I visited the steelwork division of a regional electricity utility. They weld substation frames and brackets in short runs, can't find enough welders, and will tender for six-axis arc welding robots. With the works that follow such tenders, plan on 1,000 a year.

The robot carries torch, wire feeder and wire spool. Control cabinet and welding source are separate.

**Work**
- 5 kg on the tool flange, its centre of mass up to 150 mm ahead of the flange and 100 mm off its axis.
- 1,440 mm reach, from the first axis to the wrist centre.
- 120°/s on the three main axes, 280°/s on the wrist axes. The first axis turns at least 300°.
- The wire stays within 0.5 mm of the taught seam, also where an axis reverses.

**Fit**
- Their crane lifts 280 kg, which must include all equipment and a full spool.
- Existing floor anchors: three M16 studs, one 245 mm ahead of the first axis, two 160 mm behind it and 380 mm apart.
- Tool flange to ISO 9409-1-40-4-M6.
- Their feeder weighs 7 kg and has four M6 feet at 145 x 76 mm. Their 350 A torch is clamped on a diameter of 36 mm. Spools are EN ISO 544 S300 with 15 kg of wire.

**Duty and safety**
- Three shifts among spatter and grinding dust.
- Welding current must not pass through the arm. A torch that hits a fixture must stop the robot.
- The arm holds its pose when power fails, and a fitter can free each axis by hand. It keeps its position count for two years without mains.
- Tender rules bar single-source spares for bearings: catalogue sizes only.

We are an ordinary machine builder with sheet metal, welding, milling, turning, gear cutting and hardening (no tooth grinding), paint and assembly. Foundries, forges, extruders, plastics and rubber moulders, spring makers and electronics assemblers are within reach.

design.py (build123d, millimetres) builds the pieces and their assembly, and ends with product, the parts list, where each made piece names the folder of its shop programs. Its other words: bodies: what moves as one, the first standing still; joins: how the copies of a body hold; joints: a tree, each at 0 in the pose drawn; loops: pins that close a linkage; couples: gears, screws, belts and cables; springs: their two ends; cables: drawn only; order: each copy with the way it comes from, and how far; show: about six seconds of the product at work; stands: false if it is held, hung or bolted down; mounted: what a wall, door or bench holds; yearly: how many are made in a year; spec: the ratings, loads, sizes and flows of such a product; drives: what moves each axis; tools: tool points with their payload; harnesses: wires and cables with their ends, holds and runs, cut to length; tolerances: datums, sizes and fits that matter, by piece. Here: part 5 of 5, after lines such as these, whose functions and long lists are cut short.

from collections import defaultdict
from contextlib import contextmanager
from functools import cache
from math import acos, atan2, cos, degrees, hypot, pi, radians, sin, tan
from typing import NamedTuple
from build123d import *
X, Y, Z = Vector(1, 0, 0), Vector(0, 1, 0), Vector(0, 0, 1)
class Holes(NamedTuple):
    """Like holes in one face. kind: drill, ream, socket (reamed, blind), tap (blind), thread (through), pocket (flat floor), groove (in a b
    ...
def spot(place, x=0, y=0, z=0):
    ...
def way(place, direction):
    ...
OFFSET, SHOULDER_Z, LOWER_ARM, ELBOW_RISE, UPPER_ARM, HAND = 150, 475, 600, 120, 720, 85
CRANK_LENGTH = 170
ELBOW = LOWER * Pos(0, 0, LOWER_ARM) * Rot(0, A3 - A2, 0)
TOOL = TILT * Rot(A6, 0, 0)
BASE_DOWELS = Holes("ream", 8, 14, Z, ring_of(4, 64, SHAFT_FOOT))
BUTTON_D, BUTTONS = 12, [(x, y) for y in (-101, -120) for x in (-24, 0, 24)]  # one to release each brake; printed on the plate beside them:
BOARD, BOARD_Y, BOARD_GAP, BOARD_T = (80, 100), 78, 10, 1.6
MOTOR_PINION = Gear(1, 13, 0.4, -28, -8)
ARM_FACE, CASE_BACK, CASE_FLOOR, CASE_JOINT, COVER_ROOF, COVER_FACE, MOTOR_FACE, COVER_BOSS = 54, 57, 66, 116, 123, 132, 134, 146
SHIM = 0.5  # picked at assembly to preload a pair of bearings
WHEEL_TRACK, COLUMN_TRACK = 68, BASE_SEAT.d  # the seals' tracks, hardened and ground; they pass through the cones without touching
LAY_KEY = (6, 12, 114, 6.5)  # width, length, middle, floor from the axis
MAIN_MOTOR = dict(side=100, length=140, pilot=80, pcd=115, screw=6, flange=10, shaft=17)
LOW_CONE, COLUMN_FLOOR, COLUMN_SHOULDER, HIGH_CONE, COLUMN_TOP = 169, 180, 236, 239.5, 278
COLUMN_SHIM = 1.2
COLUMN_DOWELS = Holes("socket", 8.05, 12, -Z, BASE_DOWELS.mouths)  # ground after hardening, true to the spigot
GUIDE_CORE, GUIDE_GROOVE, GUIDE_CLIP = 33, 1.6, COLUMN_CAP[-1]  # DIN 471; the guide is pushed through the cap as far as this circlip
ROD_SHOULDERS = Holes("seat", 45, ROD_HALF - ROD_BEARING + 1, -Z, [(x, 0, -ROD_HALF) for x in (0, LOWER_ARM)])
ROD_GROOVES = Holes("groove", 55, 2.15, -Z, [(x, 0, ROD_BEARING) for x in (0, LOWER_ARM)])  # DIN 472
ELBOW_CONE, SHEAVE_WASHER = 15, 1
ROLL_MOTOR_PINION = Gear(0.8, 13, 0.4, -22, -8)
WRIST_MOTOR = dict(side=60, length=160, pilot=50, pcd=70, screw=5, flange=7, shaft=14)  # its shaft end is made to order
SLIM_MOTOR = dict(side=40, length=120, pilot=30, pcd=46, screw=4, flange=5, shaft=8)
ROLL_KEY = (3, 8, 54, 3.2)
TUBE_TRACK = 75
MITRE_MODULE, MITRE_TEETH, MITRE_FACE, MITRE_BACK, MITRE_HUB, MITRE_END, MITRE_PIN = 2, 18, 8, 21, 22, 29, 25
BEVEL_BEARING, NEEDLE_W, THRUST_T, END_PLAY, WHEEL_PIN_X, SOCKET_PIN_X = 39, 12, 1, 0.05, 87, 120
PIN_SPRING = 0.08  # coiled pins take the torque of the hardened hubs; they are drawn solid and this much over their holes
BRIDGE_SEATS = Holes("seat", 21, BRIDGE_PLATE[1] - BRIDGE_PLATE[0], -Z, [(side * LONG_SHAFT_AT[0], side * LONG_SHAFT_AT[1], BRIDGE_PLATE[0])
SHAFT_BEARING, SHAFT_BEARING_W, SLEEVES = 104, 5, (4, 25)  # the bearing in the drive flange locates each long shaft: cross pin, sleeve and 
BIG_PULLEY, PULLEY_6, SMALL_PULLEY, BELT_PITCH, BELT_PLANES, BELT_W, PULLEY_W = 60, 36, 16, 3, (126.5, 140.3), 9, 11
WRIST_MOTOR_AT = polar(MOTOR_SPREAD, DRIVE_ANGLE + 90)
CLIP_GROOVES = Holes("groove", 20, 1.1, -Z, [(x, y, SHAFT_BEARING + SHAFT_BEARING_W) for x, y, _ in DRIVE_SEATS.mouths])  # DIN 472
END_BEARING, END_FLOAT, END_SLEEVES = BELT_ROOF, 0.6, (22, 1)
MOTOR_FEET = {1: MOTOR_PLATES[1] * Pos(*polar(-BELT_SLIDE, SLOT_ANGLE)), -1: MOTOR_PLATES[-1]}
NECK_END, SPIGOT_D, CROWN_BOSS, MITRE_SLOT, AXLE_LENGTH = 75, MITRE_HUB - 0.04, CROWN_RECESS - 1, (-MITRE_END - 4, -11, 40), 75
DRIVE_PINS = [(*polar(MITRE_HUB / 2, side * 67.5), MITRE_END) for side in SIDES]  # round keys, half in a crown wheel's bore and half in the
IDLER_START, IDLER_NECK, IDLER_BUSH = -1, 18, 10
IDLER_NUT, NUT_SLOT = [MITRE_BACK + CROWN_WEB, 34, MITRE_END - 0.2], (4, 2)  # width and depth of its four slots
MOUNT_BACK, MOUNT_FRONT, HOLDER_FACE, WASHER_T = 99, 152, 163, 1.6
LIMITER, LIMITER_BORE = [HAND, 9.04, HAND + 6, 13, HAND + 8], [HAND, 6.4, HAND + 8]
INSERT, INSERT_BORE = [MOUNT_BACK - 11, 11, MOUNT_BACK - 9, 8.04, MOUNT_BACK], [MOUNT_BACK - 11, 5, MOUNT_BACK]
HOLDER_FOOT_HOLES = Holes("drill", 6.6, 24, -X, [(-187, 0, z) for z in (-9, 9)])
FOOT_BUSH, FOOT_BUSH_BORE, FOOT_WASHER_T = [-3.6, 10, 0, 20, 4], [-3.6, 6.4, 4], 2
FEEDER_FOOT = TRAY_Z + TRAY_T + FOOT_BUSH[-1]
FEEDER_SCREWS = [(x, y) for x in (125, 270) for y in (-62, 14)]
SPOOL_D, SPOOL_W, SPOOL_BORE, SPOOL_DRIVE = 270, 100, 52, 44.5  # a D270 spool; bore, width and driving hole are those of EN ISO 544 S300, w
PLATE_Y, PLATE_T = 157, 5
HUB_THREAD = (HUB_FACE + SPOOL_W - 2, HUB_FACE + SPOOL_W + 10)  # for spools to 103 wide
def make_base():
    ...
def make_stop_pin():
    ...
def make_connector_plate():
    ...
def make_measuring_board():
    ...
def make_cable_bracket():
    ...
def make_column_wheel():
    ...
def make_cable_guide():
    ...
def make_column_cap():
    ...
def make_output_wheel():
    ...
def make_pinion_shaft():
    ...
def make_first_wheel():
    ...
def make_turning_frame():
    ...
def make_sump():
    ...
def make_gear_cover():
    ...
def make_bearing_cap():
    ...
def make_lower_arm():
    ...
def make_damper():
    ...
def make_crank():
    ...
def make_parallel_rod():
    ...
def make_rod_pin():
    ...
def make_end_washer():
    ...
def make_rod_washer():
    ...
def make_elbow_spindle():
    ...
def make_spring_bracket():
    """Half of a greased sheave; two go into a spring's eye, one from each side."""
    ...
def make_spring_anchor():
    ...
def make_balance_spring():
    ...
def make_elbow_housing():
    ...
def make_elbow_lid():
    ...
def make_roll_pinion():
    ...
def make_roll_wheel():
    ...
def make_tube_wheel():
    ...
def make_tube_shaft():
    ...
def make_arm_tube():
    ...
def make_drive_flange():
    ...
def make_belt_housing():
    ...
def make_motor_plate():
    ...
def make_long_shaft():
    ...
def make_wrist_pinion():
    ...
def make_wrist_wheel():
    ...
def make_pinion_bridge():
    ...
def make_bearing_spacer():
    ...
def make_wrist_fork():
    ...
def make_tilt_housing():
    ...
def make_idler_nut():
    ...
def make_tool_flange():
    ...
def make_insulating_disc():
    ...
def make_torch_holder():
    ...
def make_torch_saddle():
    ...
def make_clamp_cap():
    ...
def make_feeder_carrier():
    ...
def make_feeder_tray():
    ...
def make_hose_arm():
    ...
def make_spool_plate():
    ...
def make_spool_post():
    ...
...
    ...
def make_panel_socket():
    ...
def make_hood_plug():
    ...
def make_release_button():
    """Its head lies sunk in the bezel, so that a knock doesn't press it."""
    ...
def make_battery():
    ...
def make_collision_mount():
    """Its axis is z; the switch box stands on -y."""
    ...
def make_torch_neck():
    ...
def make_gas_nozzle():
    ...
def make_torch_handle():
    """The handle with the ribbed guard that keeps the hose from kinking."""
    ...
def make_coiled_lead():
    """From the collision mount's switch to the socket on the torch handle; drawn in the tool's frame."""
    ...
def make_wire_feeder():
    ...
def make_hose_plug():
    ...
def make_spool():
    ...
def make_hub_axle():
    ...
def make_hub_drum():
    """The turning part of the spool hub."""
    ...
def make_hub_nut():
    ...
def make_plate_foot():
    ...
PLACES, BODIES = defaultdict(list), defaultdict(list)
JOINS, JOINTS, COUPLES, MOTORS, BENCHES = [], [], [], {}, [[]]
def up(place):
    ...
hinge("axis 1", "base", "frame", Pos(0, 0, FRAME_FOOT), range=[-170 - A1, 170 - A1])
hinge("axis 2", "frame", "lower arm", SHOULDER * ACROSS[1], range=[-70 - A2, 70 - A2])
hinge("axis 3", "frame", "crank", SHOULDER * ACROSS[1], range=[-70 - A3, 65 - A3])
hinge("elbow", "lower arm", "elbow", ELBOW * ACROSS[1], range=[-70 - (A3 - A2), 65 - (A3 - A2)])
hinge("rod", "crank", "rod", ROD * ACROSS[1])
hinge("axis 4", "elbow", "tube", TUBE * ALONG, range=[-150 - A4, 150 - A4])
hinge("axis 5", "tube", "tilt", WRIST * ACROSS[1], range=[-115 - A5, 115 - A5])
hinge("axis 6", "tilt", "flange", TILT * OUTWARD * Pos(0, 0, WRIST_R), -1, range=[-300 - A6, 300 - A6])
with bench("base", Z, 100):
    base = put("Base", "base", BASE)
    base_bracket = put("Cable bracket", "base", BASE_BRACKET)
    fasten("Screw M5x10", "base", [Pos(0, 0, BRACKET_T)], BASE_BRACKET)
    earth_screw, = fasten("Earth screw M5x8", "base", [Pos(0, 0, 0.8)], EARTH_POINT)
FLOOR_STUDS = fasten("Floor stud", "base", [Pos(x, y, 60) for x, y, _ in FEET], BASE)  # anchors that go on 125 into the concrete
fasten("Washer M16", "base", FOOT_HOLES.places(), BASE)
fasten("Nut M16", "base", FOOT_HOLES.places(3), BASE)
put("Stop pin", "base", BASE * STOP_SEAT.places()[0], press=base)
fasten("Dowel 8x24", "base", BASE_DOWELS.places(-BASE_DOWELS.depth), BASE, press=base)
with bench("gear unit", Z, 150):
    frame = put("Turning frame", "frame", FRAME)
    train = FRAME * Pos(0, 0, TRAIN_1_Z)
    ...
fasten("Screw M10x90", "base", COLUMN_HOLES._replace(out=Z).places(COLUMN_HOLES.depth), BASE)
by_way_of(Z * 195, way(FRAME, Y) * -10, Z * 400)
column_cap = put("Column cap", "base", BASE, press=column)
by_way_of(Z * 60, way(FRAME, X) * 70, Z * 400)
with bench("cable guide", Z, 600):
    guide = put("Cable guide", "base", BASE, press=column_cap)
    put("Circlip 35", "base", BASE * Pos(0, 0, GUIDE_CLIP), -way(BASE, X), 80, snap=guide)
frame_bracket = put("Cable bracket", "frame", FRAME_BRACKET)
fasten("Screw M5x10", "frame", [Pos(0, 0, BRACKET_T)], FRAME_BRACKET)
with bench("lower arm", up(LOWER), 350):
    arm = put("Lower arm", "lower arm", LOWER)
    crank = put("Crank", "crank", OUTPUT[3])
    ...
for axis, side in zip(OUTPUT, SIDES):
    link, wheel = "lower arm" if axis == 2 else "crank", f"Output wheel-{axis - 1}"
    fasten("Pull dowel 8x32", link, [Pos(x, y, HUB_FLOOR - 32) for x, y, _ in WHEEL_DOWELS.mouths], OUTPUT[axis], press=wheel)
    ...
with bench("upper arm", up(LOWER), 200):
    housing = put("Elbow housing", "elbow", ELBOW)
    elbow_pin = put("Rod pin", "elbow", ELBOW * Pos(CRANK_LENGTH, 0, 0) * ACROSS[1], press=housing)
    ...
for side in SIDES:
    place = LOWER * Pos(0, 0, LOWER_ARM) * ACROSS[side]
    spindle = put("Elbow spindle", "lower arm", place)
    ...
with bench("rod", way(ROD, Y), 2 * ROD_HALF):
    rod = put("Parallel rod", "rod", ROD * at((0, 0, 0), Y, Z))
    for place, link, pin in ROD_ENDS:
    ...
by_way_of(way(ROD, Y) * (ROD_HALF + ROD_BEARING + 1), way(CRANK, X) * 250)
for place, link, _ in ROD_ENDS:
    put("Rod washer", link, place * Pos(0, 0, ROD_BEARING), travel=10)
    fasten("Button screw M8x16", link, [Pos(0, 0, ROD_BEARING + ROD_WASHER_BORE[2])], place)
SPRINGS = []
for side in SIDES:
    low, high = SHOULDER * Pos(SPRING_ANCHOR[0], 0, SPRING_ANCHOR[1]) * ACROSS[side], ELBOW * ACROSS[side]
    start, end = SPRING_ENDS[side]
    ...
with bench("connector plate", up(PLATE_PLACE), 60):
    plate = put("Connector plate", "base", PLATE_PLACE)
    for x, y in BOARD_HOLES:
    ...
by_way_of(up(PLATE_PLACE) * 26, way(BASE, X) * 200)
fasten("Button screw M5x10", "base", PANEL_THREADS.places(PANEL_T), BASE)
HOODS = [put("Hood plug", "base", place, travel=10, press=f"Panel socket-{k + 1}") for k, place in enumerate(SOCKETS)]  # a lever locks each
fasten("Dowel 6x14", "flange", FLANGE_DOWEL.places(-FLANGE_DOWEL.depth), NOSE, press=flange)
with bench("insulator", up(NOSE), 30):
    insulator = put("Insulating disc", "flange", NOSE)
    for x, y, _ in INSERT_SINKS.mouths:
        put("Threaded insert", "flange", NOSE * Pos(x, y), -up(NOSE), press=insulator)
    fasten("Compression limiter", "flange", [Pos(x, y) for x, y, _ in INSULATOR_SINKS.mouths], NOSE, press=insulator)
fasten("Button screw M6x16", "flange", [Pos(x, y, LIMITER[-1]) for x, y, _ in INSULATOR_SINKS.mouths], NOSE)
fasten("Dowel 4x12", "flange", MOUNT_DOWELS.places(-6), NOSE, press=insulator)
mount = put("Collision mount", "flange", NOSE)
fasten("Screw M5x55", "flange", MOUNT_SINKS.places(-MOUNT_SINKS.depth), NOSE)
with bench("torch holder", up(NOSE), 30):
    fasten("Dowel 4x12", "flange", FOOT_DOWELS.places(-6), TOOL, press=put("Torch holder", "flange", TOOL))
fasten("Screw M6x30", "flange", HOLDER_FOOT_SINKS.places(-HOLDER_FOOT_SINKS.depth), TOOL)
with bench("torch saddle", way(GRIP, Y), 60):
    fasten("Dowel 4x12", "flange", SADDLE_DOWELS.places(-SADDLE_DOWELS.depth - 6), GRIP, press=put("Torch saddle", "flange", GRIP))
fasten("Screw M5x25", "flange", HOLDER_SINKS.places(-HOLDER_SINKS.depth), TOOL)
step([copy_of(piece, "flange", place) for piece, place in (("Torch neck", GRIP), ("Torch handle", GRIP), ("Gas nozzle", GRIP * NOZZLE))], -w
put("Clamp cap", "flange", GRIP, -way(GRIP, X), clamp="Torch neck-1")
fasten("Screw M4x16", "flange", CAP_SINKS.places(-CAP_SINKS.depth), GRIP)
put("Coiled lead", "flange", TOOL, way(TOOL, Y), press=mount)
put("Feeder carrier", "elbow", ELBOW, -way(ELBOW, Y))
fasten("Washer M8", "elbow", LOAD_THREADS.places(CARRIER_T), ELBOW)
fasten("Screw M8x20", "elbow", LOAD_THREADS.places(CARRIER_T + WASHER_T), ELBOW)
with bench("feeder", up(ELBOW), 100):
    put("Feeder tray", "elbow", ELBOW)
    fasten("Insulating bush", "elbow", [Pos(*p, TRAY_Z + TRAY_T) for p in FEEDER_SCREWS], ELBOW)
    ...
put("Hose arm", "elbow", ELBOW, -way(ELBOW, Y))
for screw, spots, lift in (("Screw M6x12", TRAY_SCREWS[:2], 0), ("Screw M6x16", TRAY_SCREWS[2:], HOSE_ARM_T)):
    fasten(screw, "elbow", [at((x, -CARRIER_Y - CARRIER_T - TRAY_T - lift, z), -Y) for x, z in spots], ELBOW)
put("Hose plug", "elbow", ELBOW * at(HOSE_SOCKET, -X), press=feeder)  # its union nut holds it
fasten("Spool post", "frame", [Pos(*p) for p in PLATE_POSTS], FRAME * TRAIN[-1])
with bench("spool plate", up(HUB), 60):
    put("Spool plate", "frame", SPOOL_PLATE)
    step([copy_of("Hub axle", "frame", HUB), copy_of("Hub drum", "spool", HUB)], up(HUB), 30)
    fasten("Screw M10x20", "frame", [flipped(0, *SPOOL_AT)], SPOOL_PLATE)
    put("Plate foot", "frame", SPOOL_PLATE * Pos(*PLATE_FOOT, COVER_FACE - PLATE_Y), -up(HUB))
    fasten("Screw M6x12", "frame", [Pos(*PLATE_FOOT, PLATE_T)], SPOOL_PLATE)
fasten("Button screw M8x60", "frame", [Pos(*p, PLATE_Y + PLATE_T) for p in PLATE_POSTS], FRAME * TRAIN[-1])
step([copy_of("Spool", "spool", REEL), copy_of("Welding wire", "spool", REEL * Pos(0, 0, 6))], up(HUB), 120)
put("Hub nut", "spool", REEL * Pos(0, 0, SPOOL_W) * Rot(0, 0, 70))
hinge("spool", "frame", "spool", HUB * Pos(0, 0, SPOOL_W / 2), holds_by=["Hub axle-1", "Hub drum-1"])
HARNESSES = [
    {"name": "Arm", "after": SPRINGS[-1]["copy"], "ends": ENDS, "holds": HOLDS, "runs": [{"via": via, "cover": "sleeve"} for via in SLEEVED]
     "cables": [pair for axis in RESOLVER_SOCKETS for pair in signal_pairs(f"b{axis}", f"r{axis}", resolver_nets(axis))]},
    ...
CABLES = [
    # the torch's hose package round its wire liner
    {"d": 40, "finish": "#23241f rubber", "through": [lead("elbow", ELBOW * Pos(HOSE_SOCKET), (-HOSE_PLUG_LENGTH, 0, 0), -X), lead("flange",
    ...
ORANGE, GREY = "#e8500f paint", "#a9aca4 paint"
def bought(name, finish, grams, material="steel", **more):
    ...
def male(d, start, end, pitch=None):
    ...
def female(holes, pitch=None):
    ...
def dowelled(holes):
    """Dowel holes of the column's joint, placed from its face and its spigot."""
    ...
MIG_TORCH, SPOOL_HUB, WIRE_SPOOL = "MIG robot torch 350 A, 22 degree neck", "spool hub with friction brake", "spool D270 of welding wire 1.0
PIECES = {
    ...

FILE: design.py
    "Inner rod seal": bought("sealing ring 32 x 45 x 4", "black rubber", 3, "rubber NBR"),
    "Support ring": bought("support ring DIN 988 85 x 105 x 3.5", "steel", 80),
    "Washer 16x22": bought("shim ring DIN 988 16 x 22 x 1", "steel", 1.4),
    "Grease shield": bought("sheet-steel grease shield for a 32004", "steel", 5),
    "Seal 28x35": bought("radial shaft seal 28 x 35 x 4", "black rubber", 4, "rubber NBR"),
    "Face seal": bought("axial shaft seal 83 x 92 x 3 with stiffening ring", "black rubber", 6, "rubber NBR"),
    "Circlip 19": bought("circlip DIN 472 19 x 1", "blackened steel", 0.8, "spring steel", flexible=True),
    "Circlip 35": bought("circlip DIN 471 35 x 1.5", "blackened steel", 4, "spring steel", flexible=True),
    "Circlip 52": bought("circlip DIN 472 52 x 2", "blackened steel", 8, "spring steel", flexible=True),
    "Sleeve 10x1": bought("spacer sleeve 10.1 x 12 x 1", "zinc steel", 0.3),
    "Sleeve 10x4": bought("spacer sleeve 10.1 x 12 x 4", "zinc steel", 1.3),
    "Sleeve 10x22": bought("spacer sleeve 10.1 x 12 x 22", "zinc steel", 7),
    "Sleeve 10x25": bought("spacer sleeve 10.1 x 12 x 25", "zinc steel", 8),
    "Sealing cap": bought("rubber-coated end cap 62 x 8", "black rubber", 25, "rubber NBR"),
    "O-ring 80x2": {"bought": "ORING 80x2"},
    "O-ring 100x2": {"bought": "ORING 100x2"},
    "Shim 28x35": bought("shim washer 28 x 35, 0.3 to 0.7 thick", "steel", 1),
    "Shim 20x28": bought("shim washer 20 x 28, 0.3 to 0.7 thick", "steel", 1),
    "Shim 70x77": bought("shim washer 70 x 77, 0.3 to 0.7 thick", "steel", 3),
    "Shim 90x100": bought("shim washer 90 x 100, 0.3 to 0.7 thick", "steel", 6),
    "Shim 108x120": bought("shim washer 108 x 120, 0.6 to 1.8 thick in steps of 0.05", "steel", 20),
    "Thrust washer 10x18": bought("plain-bearing thrust washer 10 x 18 x 0.5", "dark grey plastic", 0.2, "PA6-GF30"),
    "Thrust washer 12x19": bought("bronze thrust washer 12 x 19 x 1", "bronze", 1.4, "phosphor bronze"),
    "Damper sleeve": bought("spacer sleeve 6.2 x 8 x 6", "zinc steel", 1),
    "Buffer": bought("polyurethane stop buffer 25 x 12 with M6 stud", "black rubber", 12, "rubber", threads=male(6, 0, -10)),
    "Pull dowel 8x32": bought("hardened pull dowel ISO 8735 8 m6 x 32", "steel", 11),
    "Dowel 8x24": bought("hardened dowel pin ISO 8734 8 m6 x 24", "steel", 9),
    "Mitre pin": bought("coiled spring pin ISO 8748 4 x 22", "steel", 1.5),
    "Earth screw M5x8": {"bought": "ISO4762 M5x8"},
    "Shim 10x15": bought("shim washer 10 x 15, 0.3 to 0.7 thick", "steel", 0.4),
    "Thrust bearing": bought("needle thrust bearing AXK 1528 with washers", "steel", 10),
    "Needle bush 6x10": bought("needle roller bush HK 0608", "steel", 2),
    "Needle bush 10x14": bought("needle roller bush HK 1010", "steel", 4),
    "Needle bush 15x21": bought("needle roller bush HK 1512", "steel", 11),
    "Needle bearing 12x19": bought("needle roller bearing NK 12/12", "steel", 12),
    "Needle bearing 16x24": bought("needle roller bearing RNA 4901", "steel", 18),
    "Slotted nut": bought("slotted lock nut KM4, M20 x 1", "steel", 19, threads=female(Holes("thread", 20, 6, -Z, [(0, 0, 0)]), 1)),
    "Oil plug": bought("screw plug M12 x 1.5 with sealing ring", "blackened steel", 17, threads=male(12, 0, -12)),
    "Cover plug": bought("screw plug M12 x 1.5 with sealing ring, painted", ORANGE, 17, threads=male(12, 0, -12)),
    "Taper plug": bought("hexagon socket taper plug DIN 906 M12 x 1.5, with thread sealant", ORANGE, 7, threads=male(12, 0, -10)),
    "Key 6x12": bought("parallel key DIN 6885 A 6 x 6 x 12", "steel", 3),
    "Key 3x8": bought("parallel key DIN 6885 A 3 x 3 x 8", "steel", 0.5),
    "Crown wheel": bought("hardened bevel gear, module 1, 72 teeth, lapped with its pinion", "steel", 150),
    "Bevel pinion": bought("hardened and ground bevel pinion shaft, module 1, 14 teeth", "steel", 54),
    "Mitre gear": bought("hardened mitre gear, module 2, 18 teeth, lapped in pairs", "steel", 50),
    "Idler gear": bought("hardened mitre gear with long hub, module 2, 18 teeth, lapped with its mate", "steel", 60, threads=male(MITRE_HUB, IDLER_NUT[0], MITRE_END)),
    "Shaft pulley": bought("timing pulley HTD 3M, 60 teeth", "aluminium", 75, "aluminium", threads=female(Holes("thread", 4, 4.5, X, [(9.5, 0, PULLEY_W / 2 + 4)]))),
    "Axis 6 pulley": bought("timing pulley HTD 3M, 36 teeth", "aluminium", 30, "aluminium", threads=female(Holes("thread", 4, 4.5, X, [(9.5, 0, PULLEY_W / 2 + 4)]))),
    "Motor pulley": bought("timing pulley HTD 3M, 16 teeth", "aluminium", 8, "aluminium", threads=female(Holes("thread", 4, 5, X, [(9, 0, PULLEY_W / 2 + 4)]))),
    "Belt": bought("toothed belt HTD 219-3M-9", "black rubber", 5, "rubber"),
    "Axis 6 belt": bought("toothed belt HTD 177-3M-9", "black rubber", 4, "rubber"),
    "Wrist cap": bought("ribbed cover cap for a 22 bore", "black plastic", 2, "LDPE"),
    "Window cap": bought("ribbed cover cap for a 32 bore", "black plastic", 3, "LDPE"),
    "Panel socket": bought("heavy-duty panel socket, size 6 B, 24 poles and earth, 250 V 10 A", "light grey paint", 130, "aluminium"),
    "Release button": bought("momentary push button, 12 mm, changeover, 24 V 2 A, IP65", "chrome", 9, "brass", threads=male(BUTTON_D, 0, -12, 0.75)),
    "Button nut": bought("panel nut M12 x 0.75", "chrome", 1.5, "brass", threads=female(Holes("thread", BUTTON_D, 2.5, -Z, [(0, 0, 0)]), 0.75)),
    "Battery": bought("lithium battery pack 7.2 V 1.2 Ah in a case, with fuse and lead", "black plastic", 30, "ABS"),
    "Collision mount": bought("torch collision mount with 24 V switch", "#77756c paint", 750, "aluminium", threads=female(Holes("tap", 6, 13, Z, [(0, z, HOLDER_FACE) for _, _, z in HOLDER_FOOT_HOLES.mouths]))),
    "Compression limiter": bought("flanged compression limiter for M6, 9 x 8", "zinc steel", 3),
    "Threaded insert": bought("flanged, knurled press-in insert M5, 8 x 11", "zinc steel", 3, threads=female(Holes("thread", 5, 11, Z, [(0, 0, MOUNT_BACK)]))),
    "Torch neck": bought(MIG_TORCH, "#cdc3a0 paint", 480, "brass"),
    "Torch handle": bought(MIG_TORCH, "#2b2b27 plastic", 420, "PA6"),
    "Gas nozzle": bought(MIG_TORCH, "brass", 90, "copper"),
    "Coiled lead": bought("coiled lead 2 x 0.25 with plugs", "black rubber", 25, "rubber"),
    "Wire feeder": bought("four-roll robot wire feeder 50 V 100 W", "#1e201e paint", 7000, threads=female(Holes("tap", 6, 14, -Z, [(*p, FEEDER_FOOT) for p in FEEDER_SCREWS]))),
    "Insulating bush": bought("flanged insulating bush for M6, 10 x 3.6, flange 20 x 4", "black plastic", 1.8, "phenolic laminate"),
    "Insulating washer": bought("insulating washer 6.4 x 18 x 2", "black plastic", 0.6, "phenolic laminate"),
    "Hose plug": bought("central torch connector with its sleeve", "#2b2b27 plastic", 350, "PA6"),
    "Hub axle": bought(SPOOL_HUB, "zinc steel", 250, threads=female(Holes("tap", 10, 18, -Z, [(0, 0, 0)]))),
    "Hub drum": bought(SPOOL_HUB, "dark grey plastic", 200, "PA6", threads=male(52, *HUB_THREAD, 2)),
    "Hub nut": bought("spool retaining nut M52 x 2", "#77756c plastic", 90, "PA6", threads=female(Holes("tap", 52, 11, -Z, [(0, 0, 0)]), 2)),
    "Spool": bought(WIRE_SPOOL, "#e6d8ae plastic", 700, "PS"),
    "Welding wire": bought(WIRE_SPOOL, "copper", 6000),
    "Plate foot": bought("rubber buffer 20 x 25 with M6 thread", "black rubber", 14, "rubber", threads=female(Holes("tap", 6, 9, Z, [(0, 0, PLATE_Y - COVER_FACE)]))),
    "Hood plug": bought("heavy-duty plug in a side-entry hood, size 6 B", "light grey paint", 190, "aluminium"),
    "Drive pin": bought("hardened dowel pin DIN 6325 4 m6 x 6", "steel", 0.6),
    "Floor stud": {"bought": "ROD M16x60"},
    "Washer M16": {"bought": "ISO7089 M16"},
    "Nut M16": {"bought": "ISO4032 M16"},
    "Washer M10": {"bought": "ISO7089 M10"},
    "Lock nut M10": {"bought": "ISO7040 M10"},
    "Washer M8": {"bought": "ISO7089 M8"},
    "Washer M6": {"bought": "ISO7089 M6"},
    "Washer M5": {"bought": "ISO7089 M5"},
    "Standoff": {"bought": "STANDOFF M3x10"},
    "Tilt axle": bought("hardened dowel pin ISO 8734 10 m6 x 75", "steel", 46),
    "Button screw M4x6": {"bought": "ISO7380 M4x6"},
    "Button screw M4x8": {"bought": "ISO7380 M4x8"},
    "Button screw M5x10": {"bought": "ISO7380 M5x10", "finish": ORANGE},
    "Button screw M6x16": {"bought": "ISO7380 M6x16"},
    "Button screw M8x16": {"bought": "ISO7380 M8x16"},
    "Button screw M8x60": {"bought": "ISO7380 M8x60"},
    "Cover screw M8x30": {"bought": "ISO7380 M8x30", "finish": ORANGE},
    "Dowel 3x12": {"bought": "ISO2338 3x12"},
    "Spring pin 3x14": bought("coiled spring pin ISO 8748 3 x 14", "steel", 0.5),
    "Dowel 4x12": {"bought": "ISO2338 4x12"},
    "Dowel 6x14": {"bought": "ISO2338 6x14"},
    "Dowel 6x20": {"bought": "ISO2338 6x20"},
    "Screw M10x20": {"bought": "ISO4762 M10x20"},
    "Screw M10x40": {"bought": "ISO4762 M10x40 12.9"},
    "Screw M10x60": {"bought": "ISO4762 M10x60"},
    "Screw M10x90": {"bought": "ISO4762 M10x90 12.9"},
    "Screw M3x6": {"bought": "ISO4762 M3x6"},
    "Screw M4x10": {"bought": "ISO4762 M4x10"},
    "Screw M4x12": {"bought": "ISO4762 M4x12"},
    "Screw M4x16": {"bought": "ISO4762 M4x16"},
    "Screw M5x10": {"bought": "ISO4762 M5x10"},
    "Screw M5x12": {"bought": "ISO4762 M5x12"},
    "Screw M5x16": {"bought": "ISO4762 M5x16"},
    "Screw M5x20": {"bought": "ISO4762 M5x20"},
    "Screw M5x25": {"bought": "ISO4762 M5x25"},
    "Screw M5x45": {"bought": "ISO4762 M5x45"},
    "Screw M5x55": {"bought": "ISO4762 M5x55"},
    "Screw M5x70": {"bought": "ISO4762 M5x70"},
    "Screw M6x12": {"bought": "ISO4762 M6x12"},
    "Screw M6x16": {"bought": "ISO4762 M6x16"},
    "Screw M6x20": {"bought": "ISO4762 M6x20"},
    "Screw M6x30": {"bought": "ISO4762 M6x30"},
    "Screw M8x16": {"bought": "ISO4762 M8x16"},
    "Screw M8x20": {"bought": "ISO4762 M8x20"},
    "Screw M8x25": {"bought": "ISO4762 M8x25"},
    "Screw M8x40": {"bought": "ISO4762 M8x40"},
    "Set screw M4x5": {"bought": "ISO4026 M4x5"},
    "Set screw M6x12": {"bought": "ISO4026 M6x12"},
    "Grease plug": {"bought": "ISO7380 M6x8"},
}
for piece, facts in PIECES.items():
    if "bought" not in facts:
        facts["folder"] = piece.lower().replace(" ", "_")

def copies(piece, shape):
    return [place * shape for place in PLACES[piece]]


if __name__ == "__main__":
    assembly = Compound(children=[
        *copies("Base", make_base()),  # Base
        *copies("Stop pin", make_stop_pin()),  # Stop pin
        *copies("Turning frame", make_turning_frame()),  # Turning frame
        *copies("Sump", make_sump()),  # Sump
        *copies("Gear cover", make_gear_cover()),  # Gear cover
        *copies("Bearing cap", make_bearing_cap()),  # Bearing cap
        *copies("Column wheel", make_column_wheel()),  # Column wheel
        *copies("Output wheel", make_output_wheel()),  # Output wheel
        *copies("Pinion shaft", make_pinion_shaft()),  # Pinion shaft
        *copies("First wheel", make_first_wheel()),  # First wheel
        *copies("Roll pinion", make_roll_pinion()),  # Roll pinion
        *copies("Roll wheel", make_roll_wheel()),  # Roll wheel
        *copies("Tube wheel", make_tube_wheel()),  # Tube wheel
        *copies("Wrist pinion", make_wrist_pinion()),  # Wrist pinion
        *copies("Wrist wheel", make_wrist_wheel()),  # Wrist wheel
        *copies("Lower arm", make_lower_arm()),  # Lower arm
        *copies("Elbow housing", make_elbow_housing()),  # Elbow housing
        *copies("Arm tube", make_arm_tube()),  # Arm tube
        *copies("Belt housing", make_belt_housing()),  # Belt housing
        *copies("Wrist fork", make_wrist_fork()),  # Wrist fork
        *copies("Tilt housing", make_tilt_housing()),  # Tilt housing
        *copies("Crank", make_crank()),  # Crank
        *copies("Parallel rod", make_parallel_rod()),  # Parallel rod
        *copies("Elbow lid", make_elbow_lid()),  # Elbow lid
        *copies("Drive flange", make_drive_flange()),  # Drive flange
        *copies("Motor plate", make_motor_plate()),  # Motor plate
        *copies("Elbow spindle", make_elbow_spindle()),  # Elbow spindle
        *copies("Rod pin", make_rod_pin()),  # Rod pin
        *copies("Tool flange", make_tool_flange()),  # Tool flange
        *copies("End washer", make_end_washer()),  # End washer
        *copies("Rod washer", make_rod_washer()),  # Rod washer
        *copies("Spring anchor", make_spring_anchor()),  # Spring anchor
        *copies("Spring bracket", make_spring_bracket()),  # Spring bracket
        *copies("Spool post", make_spool_post()),  # Spool post
        *copies("Bearing spacer", make_bearing_spacer()),  # Bearing spacer
        *copies("Pinion bridge", make_pinion_bridge()),  # Pinion bridge
        *copies("Idler nut", make_idler_nut()),  # Idler nut
        *copies("Long shaft", make_long_shaft()),  # Long shaft
        *copies("Tube shaft", make_tube_shaft()),  # Tube shaft
        *copies("Balance spring", make_balance_spring()),  # Balance spring
        *copies("Damper", make_damper()),  # Damper
        *copies("Connector plate", make_connector_plate()),  # Connector plate
        *copies("Cable bracket", make_cable_bracket()),  # Cable bracket
        *copies("Cable guide", make_cable_guide()),  # Cable guide
        *copies("Column cap", make_column_cap()),  # Column cap
        *copies("Measuring board", make_measuring_board()),  # Measuring board
        *copies("Insulating disc", make_insulating_disc()),  # Insulating disc
        *copies("Torch holder", make_torch_holder()),  # Torch holder
        *copies("Torch saddle", make_torch_saddle()),  # Torch saddle
        *copies("Clamp cap", make_clamp_cap()),  # Clamp cap
        *copies("Feeder carrier", make_feeder_carrier()),  # Feeder carrier
        *copies("Feeder tray", make_feeder_tray()),  # Feeder tray
        *copies("Hose arm", make_hose_arm()),  # Hose arm
        *copies("Spool plate", make_spool_plate()),  # Spool plate
        *copies("Main motor", make_stator(MAIN_MOTOR)),  # Main motor
        *copies("Main rotor", make_rotor(MAIN_MOTOR, MOTOR_PINION)),  # Main rotor
        *copies("Roll motor", make_stator(SLIM_MOTOR)),  # Roll motor
        *copies("Roll rotor", make_rotor(SLIM_MOTOR, ROLL_MOTOR_PINION)),  # Roll rotor
        *copies("Wrist motor", make_stator(WRIST_MOTOR)),  # Wrist motor
        *copies("Wrist rotor", make_rotor(WRIST_MOTOR)),  # Wrist rotor
        *copies("Bearing 32917 inner", make_taper_ring(85, 120, 23, 23, 18, False)),  # Bearing 32917 inner
        *copies("Bearing 32917 outer", make_taper_ring(85, 120, 23, 23, 18, True)),  # Bearing 32917 outer
        *copies("Bearing 32914 inner", make_taper_ring(70, 100, 20, 20, 16, False)),  # Bearing 32914 inner
        *copies("Bearing 32914 outer", make_taper_ring(70, 100, 20, 20, 16, True)),  # Bearing 32914 outer
        *copies("Bearing 32004 inner", make_taper_ring(20, 42, 15, 15, 12, False)),  # Bearing 32004 inner
        *copies("Bearing 32004 outer", make_taper_ring(20, 42, 15, 15, 12, True)),  # Bearing 32004 outer
        *copies("Bearing 30202 inner", make_taper_ring(15, 35, 11.75, 11, 10, False)),  # Bearing 30202 inner
        *copies("Bearing 30202 outer", make_taper_ring(15, 35, 11.75, 11, 10, True)),  # Bearing 30202 outer
        *copies("Bearing 6916 inner", make_ball_ring(80, 110, 16, False)),  # Bearing 6916 inner
        *copies("Bearing 6916 outer", make_ball_ring(80, 110, 16, True)),  # Bearing 6916 outer
        *copies("Bearing 6914 inner", make_ball_ring(70, 100, 16, False)),  # Bearing 6914 inner
        *copies("Bearing 6914 outer", make_ball_ring(70, 100, 16, True)),  # Bearing 6914 outer
        *copies("Bearing 22205 inner", make_ball_ring(25, 52, 18, False)),  # Bearing 22205 inner
        *copies("Bearing 22205 outer", make_ball_ring(25, 52, 18, True)),  # Bearing 22205 outer
        *copies("Bearing 6003 inner", make_ball_ring(17, 35, 10, False)),  # Bearing 6003 inner
        *copies("Bearing 6003 outer", make_ball_ring(17, 35, 10, True)),  # Bearing 6003 outer
        *copies("Bearing 6000 inner", make_ball_ring(10, 26, 8, False)),  # Bearing 6000 inner
        *copies("Bearing 6000 outer", make_ball_ring(10, 26, 8, True)),  # Bearing 6000 outer
        *copies("Bearing 6800 inner", make_ball_ring(10, 19, 5, False)),  # Bearing 6800 inner
        *copies("Bearing 6800 outer", make_ball_ring(10, 19, 5, True)),  # Bearing 6800 outer
        *copies("Bearing 698 inner", make_ball_ring(8, 19, 6, False)),  # Bearing 698 inner
        *copies("Bearing 698 outer", make_ball_ring(8, 19, 6, True)),  # Bearing 698 outer
        *copies("Seal 80x100", make_lip_seal(COLUMN_TRACK, 100, 10)),  # Seal 80x100
        *copies("Seal 68x90", make_lip_seal(WHEEL_TRACK, 90, 7)),  # Seal 68x90
        *copies("Seal 88x110", make_lip_seal(88, 110, 8)),  # Seal 88x110
        *copies("Seal 75x90", make_lip_seal(TUBE_TRACK, 90, 8)),  # Seal 75x90
        *copies("Rod seal", make_lip_seal(32, 52, 4)),  # Rod seal
        *copies("Inner rod seal", make_lip_seal(32, ROD_SHOULDERS.d, 4)),  # Inner rod seal
        *copies("Support ring", make_ring(85, 105, HIGH_CONE - COLUMN_SHOULDER)),  # Support ring
        *copies("Washer 16x22", make_ring(16.1, 22, SHEAVE_WASHER)),  # Washer 16x22
        *copies("Grease shield", make_grease_shield()),  # Grease shield
        *copies("Seal 28x35", make_lip_seal(28, 35, 4)),  # Seal 28x35
        *copies("Face seal", make_face_seal()),  # Face seal
        *copies("Circlip 19", make_circlip(15.8, CLIP_GROOVES.d, 1)),  # Circlip 19
        *copies("Circlip 35", make_circlip(GUIDE_CORE, 40, 1.5)),  # Circlip 35
        *copies("Circlip 52", make_circlip(46, ROD_GROOVES.d, 2)),  # Circlip 52
        *copies("Sleeve 10x1", make_ring(10.1, 12, END_SLEEVES[1])),  # Sleeve 10x1
        *copies("Sleeve 10x4", make_ring(10.1, 12, SLEEVES[0])),  # Sleeve 10x4
        *copies("Sleeve 10x22", make_ring(10.1, 12, END_SLEEVES[0])),  # Sleeve 10x22
        *copies("Sleeve 10x25", make_ring(10.1, 12, SLEEVES[1])),  # Sleeve 10x25
        *copies("Sealing cap", make_pin(62.3, 8)),  # Sealing cap
        *copies("O-ring 80x2", make_o_ring(80)),  # O-ring 80x2
        *copies("O-ring 100x2", make_o_ring(100)),  # O-ring 100x2
        *copies("Shim 28x35", make_ring(28, 34.9, SHIM)),  # Shim 28x35
        *copies("Shim 20x28", make_ring(20.1, 28, SHIM)),  # Shim 20x28
        *copies("Shim 70x77", make_ring(70.1, 77, SHIM)),  # Shim 70x77
        *copies("Shim 90x100", make_ring(90, 99.9, SHIM)),  # Shim 90x100
        *copies("Shim 108x120", make_ring(108, 119.9, COLUMN_SHIM)),  # Shim 108x120
        *copies("Thrust washer 10x18", make_ring(10.1, 18, 1 - SHIM)),  # Thrust washer 10x18
        *copies("Thrust washer 12x19", make_ring(12.2, 18.9, THRUST_T)),  # Thrust washer 12x19
        *copies("Damper sleeve", make_ring(6.2, 8, 6)),  # Damper sleeve
        *copies("Buffer", make_buffer()),  # Buffer
        *copies("Pull dowel 8x32", make_pin(8.01, 32)),  # Pull dowel 8x32
        *copies("Dowel 8x24", make_pin(8.01, 24)),  # Dowel 8x24
        *copies("Mitre pin", make_pin(4 + PIN_SPRING, MITRE_HUB)),  # Mitre pin
        *copies("Earth screw M5x8", make_cap_screw(5, 8)),  # Earth screw M5x8
        *copies("Shim 10x15", make_ring(10.1, 15, SHIM)),  # Shim 10x15
        *copies("Thrust bearing", make_ring(15.1, 28, 4)),  # Thrust bearing
        *copies("Needle bush 6x10", make_ring(6.04, 10.02, 8)),  # Needle bush 6x10
        *copies("Needle bush 10x14", make_ring(10.04, 14.02, IDLER_BUSH)),  # Needle bush 10x14
        *copies("Needle bush 15x21", make_ring(15.04, 21.02, BRIDGE_SEATS.depth)),  # Needle bush 15x21
        *copies("Needle bearing 12x19", make_ring(12.04, 19, NEEDLE_W)),  # Needle bearing 12x19
        *copies("Needle bearing 16x24", make_ring(16.04, 24.03, 13)),  # Needle bearing 16x24
        *copies("Slotted nut", make_slotted_nut()),  # Slotted nut
        *copies("Oil plug", make_oil_plug()),  # Oil plug
        *copies("Cover plug", make_oil_plug()),  # Cover plug
        *copies("Taper plug", make_set_screw(12, 10)),  # Taper plug
        *copies("Key 6x12", make_key(*LAY_KEY)),  # Key 6x12
        *copies("Key 3x8", make_key(*ROLL_KEY)),  # Key 3x8
        *copies("Crown wheel", make_crown_wheel()),  # Crown wheel
        *copies("Bevel pinion", make_bevel_pinion()),  # Bevel pinion
        *copies("Mitre gear", make_mitre_gear()),  # Mitre gear
        *copies("Idler gear", make_idler_gear()),  # Idler gear
        *copies("Shaft pulley", make_pulley(BIG_PULLEY, 10, 19)),  # Shaft pulley
        *copies("Axis 6 pulley", make_pulley(PULLEY_6, 10, 19)),  # Axis 6 pulley
        *copies("Motor pulley", make_pulley(SMALL_PULLEY, 8, 18)),  # Motor pulley
        *copies("Belt", make_belt(BIG_PULLEY, WRIST_MOTOR_AT)),  # Belt
        *copies("Axis 6 belt", make_belt(PULLEY_6, [*MOTOR_FEET[1].position][:2])),  # Axis 6 belt
        *copies("Wrist cap", make_cover_cap(22, 36)),  # Wrist cap
        *copies("Window cap", make_cover_cap(32, 37)),  # Window cap
        *copies("Panel socket", make_panel_socket()),  # Panel socket
        *copies("Release button", make_release_button()),  # Release button
        *copies("Button nut", make_nut(BUTTON_D, 15, 2.5)),  # Button nut
        *copies("Battery", make_battery()),  # Battery
        *copies("Collision mount", make_collision_mount()),  # Collision mount
        *copies("Compression limiter", make_bush(LIMITER, LIMITER_BORE)),  # Compression limiter
        *copies("Threaded insert", make_bush(INSERT, INSERT_BORE)),  # Threaded insert
        *copies("Torch neck", make_torch_neck()),  # Torch neck
        *copies("Torch handle", make_torch_handle()),  # Torch handle
        *copies("Gas nozzle", make_gas_nozzle()),  # Gas nozzle
        *copies("Coiled lead", make_coiled_lead()),  # Coiled lead
        *copies("Wire feeder", make_wire_feeder()),  # Wire feeder
        *copies("Insulating bush", make_bush(FOOT_BUSH, FOOT_BUSH_BORE)),  # Insulating bush
        *copies("Insulating washer", make_ring(6.4, 18, FOOT_WASHER_T)),  # Insulating washer
        *copies("Hose plug", make_hose_plug()),  # Hose plug
        *copies("Hub axle", make_hub_axle()),  # Hub axle
        *copies("Hub drum", make_hub_drum()),  # Hub drum
        *copies("Hub nut", make_hub_nut()),  # Hub nut
        *copies("Spool", make_spool()),  # Spool
        *copies("Welding wire", make_ring(140, 190, SPOOL_W - 12)),  # Welding wire
        *copies("Plate foot", make_plate_foot()),  # Plate foot
        *copies("Hood plug", make_hood_plug()),  # Hood plug
        *copies("Drive pin", make_pin(4.01, 6)),  # Drive pin
        *copies("Floor stud", make_pin(16, 60, -60)),  # Floor stud
        *copies("Washer M16", make_ring(17, 30, 3)),  # Washer M16
        *copies("Nut M16", make_nut(16, 24, 14.8)),  # Nut M16
        *copies("Washer M10", make_ring(10.5, 20, 2)),  # Washer M10
        *copies("Lock nut M10", make_nut(10, 16, 8.4, 3)),  # Lock nut M10
        *copies("Washer M8", make_ring(8.4, 16, WASHER_T)),  # Washer M8
        *copies("Washer M6", make_ring(6.4, 12, WASHER_T)),  # Washer M6
        *copies("Washer M5", make_ring(5.3, 10, 1)),  # Washer M5
        *copies("Standoff", make_ring(3, 4.2, BOARD_GAP)),  # Standoff
        *copies("Tilt axle", make_pin(10.01, AXLE_LENGTH)),  # Tilt axle
        *copies("Button screw M4x6", make_button_screw(4, 6)),  # Button screw M4x6
        *copies("Button screw M4x8", make_button_screw(4, 8)),  # Button screw M4x8
        *copies("Button screw M5x10", make_button_screw(5, 10)),  # Button screw M5x10
        *copies("Button screw M6x16", make_button_screw(6, 16)),  # Button screw M6x16
        *copies("Button screw M8x16", make_button_screw(8, 16)),  # Button screw M8x16
        *copies("Button screw M8x60", make_button_screw(8, 60)),  # Button screw M8x60
        *copies("Cover screw M8x30", make_button_screw(8, 30)),  # Cover screw M8x30
        *copies("Dowel 3x12", make_pin(3, 12)),  # Dowel 3x12
        *copies("Spring pin 3x14", make_pin(3 + PIN_SPRING, 14)),  # Spring pin 3x14
        *copies("Dowel 4x12", make_pin(4, 12)),  # Dowel 4x12
        *copies("Dowel 6x14", make_pin(6, 14)),  # Dowel 6x14
        *copies("Dowel 6x20", make_pin(6, 20)),  # Dowel 6x20
        *copies("Screw M10x20", make_cap_screw(10, 20)),  # Screw M10x20
        *copies("Screw M10x40", make_cap_screw(10, 40)),  # Screw M10x40
        *copies("Screw M10x60", make_cap_screw(10, 60)),  # Screw M10x60
        *copies("Screw M10x90", make_cap_screw(10, 90)),  # Screw M10x90
        *copies("Screw M3x6", make_cap_screw(3, 6)),  # Screw M3x6
        *copies("Screw M4x10", make_cap_screw(4, 10)),  # Screw M4x10
        *copies("Screw M4x12", make_cap_screw(4, 12)),  # Screw M4x12
        *copies("Screw M4x16", make_cap_screw(4, 16)),  # Screw M4x16
        *copies("Screw M5x10", make_cap_screw(5, 10)),  # Screw M5x10
        *copies("Screw M5x12", make_cap_screw(5, 12)),  # Screw M5x12
        *copies("Screw M5x16", make_cap_screw(5, 16)),  # Screw M5x16
        *copies("Screw M5x20", make_cap_screw(5, 20)),  # Screw M5x20
        *copies("Screw M5x25", make_cap_screw(5, 25)),  # Screw M5x25
        *copies("Screw M5x45", make_cap_screw(5, 45)),  # Screw M5x45
        *copies("Screw M5x55", make_cap_screw(5, 55)),  # Screw M5x55
        *copies("Screw M5x70", make_cap_screw(5, 70)),  # Screw M5x70
        *copies("Screw M6x12", make_cap_screw(6, 12)),  # Screw M6x12
        *copies("Screw M6x16", make_cap_screw(6, 16)),  # Screw M6x16
        *copies("Screw M6x20", make_cap_screw(6, 20)),  # Screw M6x20
        *copies("Screw M6x30", make_cap_screw(6, 30)),  # Screw M6x30
        *copies("Screw M8x16", make_cap_screw(8, 16)),  # Screw M8x16
        *copies("Screw M8x20", make_cap_screw(8, 20)),  # Screw M8x20
        *copies("Screw M8x25", make_cap_screw(8, 25)),  # Screw M8x25
        *copies("Screw M8x40", make_cap_screw(8, 40)),  # Screw M8x40
        *copies("Set screw M4x5", make_set_screw(4, 5)),  # Set screw M4x5
        *copies("Set screw M6x12", make_set_screw(6, 12)),  # Set screw M6x12
        *copies("Grease plug", make_button_screw(6, 8)),  # Grease plug
    ])

product = {
    "name": "Six-axis arc welding robot",
    "yearly": 1000,
    "pieces": PIECES,
    "bodies": BODIES,
    "joins": JOINS,
    "joints": JOINTS,
    "loops": [{"between": ["rod", "elbow"], "at": spot(ELBOW, CRANK_LENGTH), "axis": way(ELBOW, Y)},
              {"between": ["crown 6", "idler 6"], "at": spot(idler_place, *DRIVE_PINS[0][:2], MITRE_BACK - 1), "axis": up(PIVOT)}],
    "couples": COUPLES,
    "springs": SPRINGS,
    # Main axes: 4.8 N m x 96.25 x 0.96, and 1,925 rpm at full speed. Axis 4: 0.48 N m x 60 x 0.96. The controller holds the main axes to their rated torque and limits the current of motors 5 and 6.
    "drives": [{"joint": f"axis {axis}", "by": MOTORS[axis][0], "rated": rated, "peak": peak, "speed": speed, "brake": True, **({"with": "axis 5"} if axis == 6 else {})}
               for axis, rated, peak, speed in ((1, 440, 440, 120), (2, 440, 440, 120), (3, 440, 440, 120), (4, 27, 80, 280), (5, 25, 50, 280), (6, 12, 25, 280))],
    "tools": [{"on": flange, "at": spot(TOOL, -HAND), "payload_kg": 5}],
    "harnesses": HARNESSES,
    "cables": CABLES,
    "order": BENCHES[0],
    "show": [{"move": {"axis 1": -35, "axis 2": -33, "axis 3": -22, "axis 4": -12, "axis 5": 18}, "seconds": 1.4},
             {"move": {"axis 1": 20, "axis 2": -45, "axis 3": -16, "axis 4": 20, "axis 5": 8, "axis 6": -40, "spool": 200}, "seconds": 2.6, "steady": True},
             {"move": {"axis 1": 10, "axis 2": 26, "axis 3": 12, "axis 4": -25, "axis 5": -10, "axis 6": 20}, "seconds": 1.4},
             {"move": {f"axis {axis}": 0 for axis in range(1, 7)}, "seconds": 0.8}],
    "tolerances": {"Base": dowelled(BASE_DOWELS), "Column wheel": dowelled(COLUMN_DOWELS)},
    "stands": False,
    "mounted": [*FLOOR_STUDS, base],
    "spec": {"grams": 245000},
}
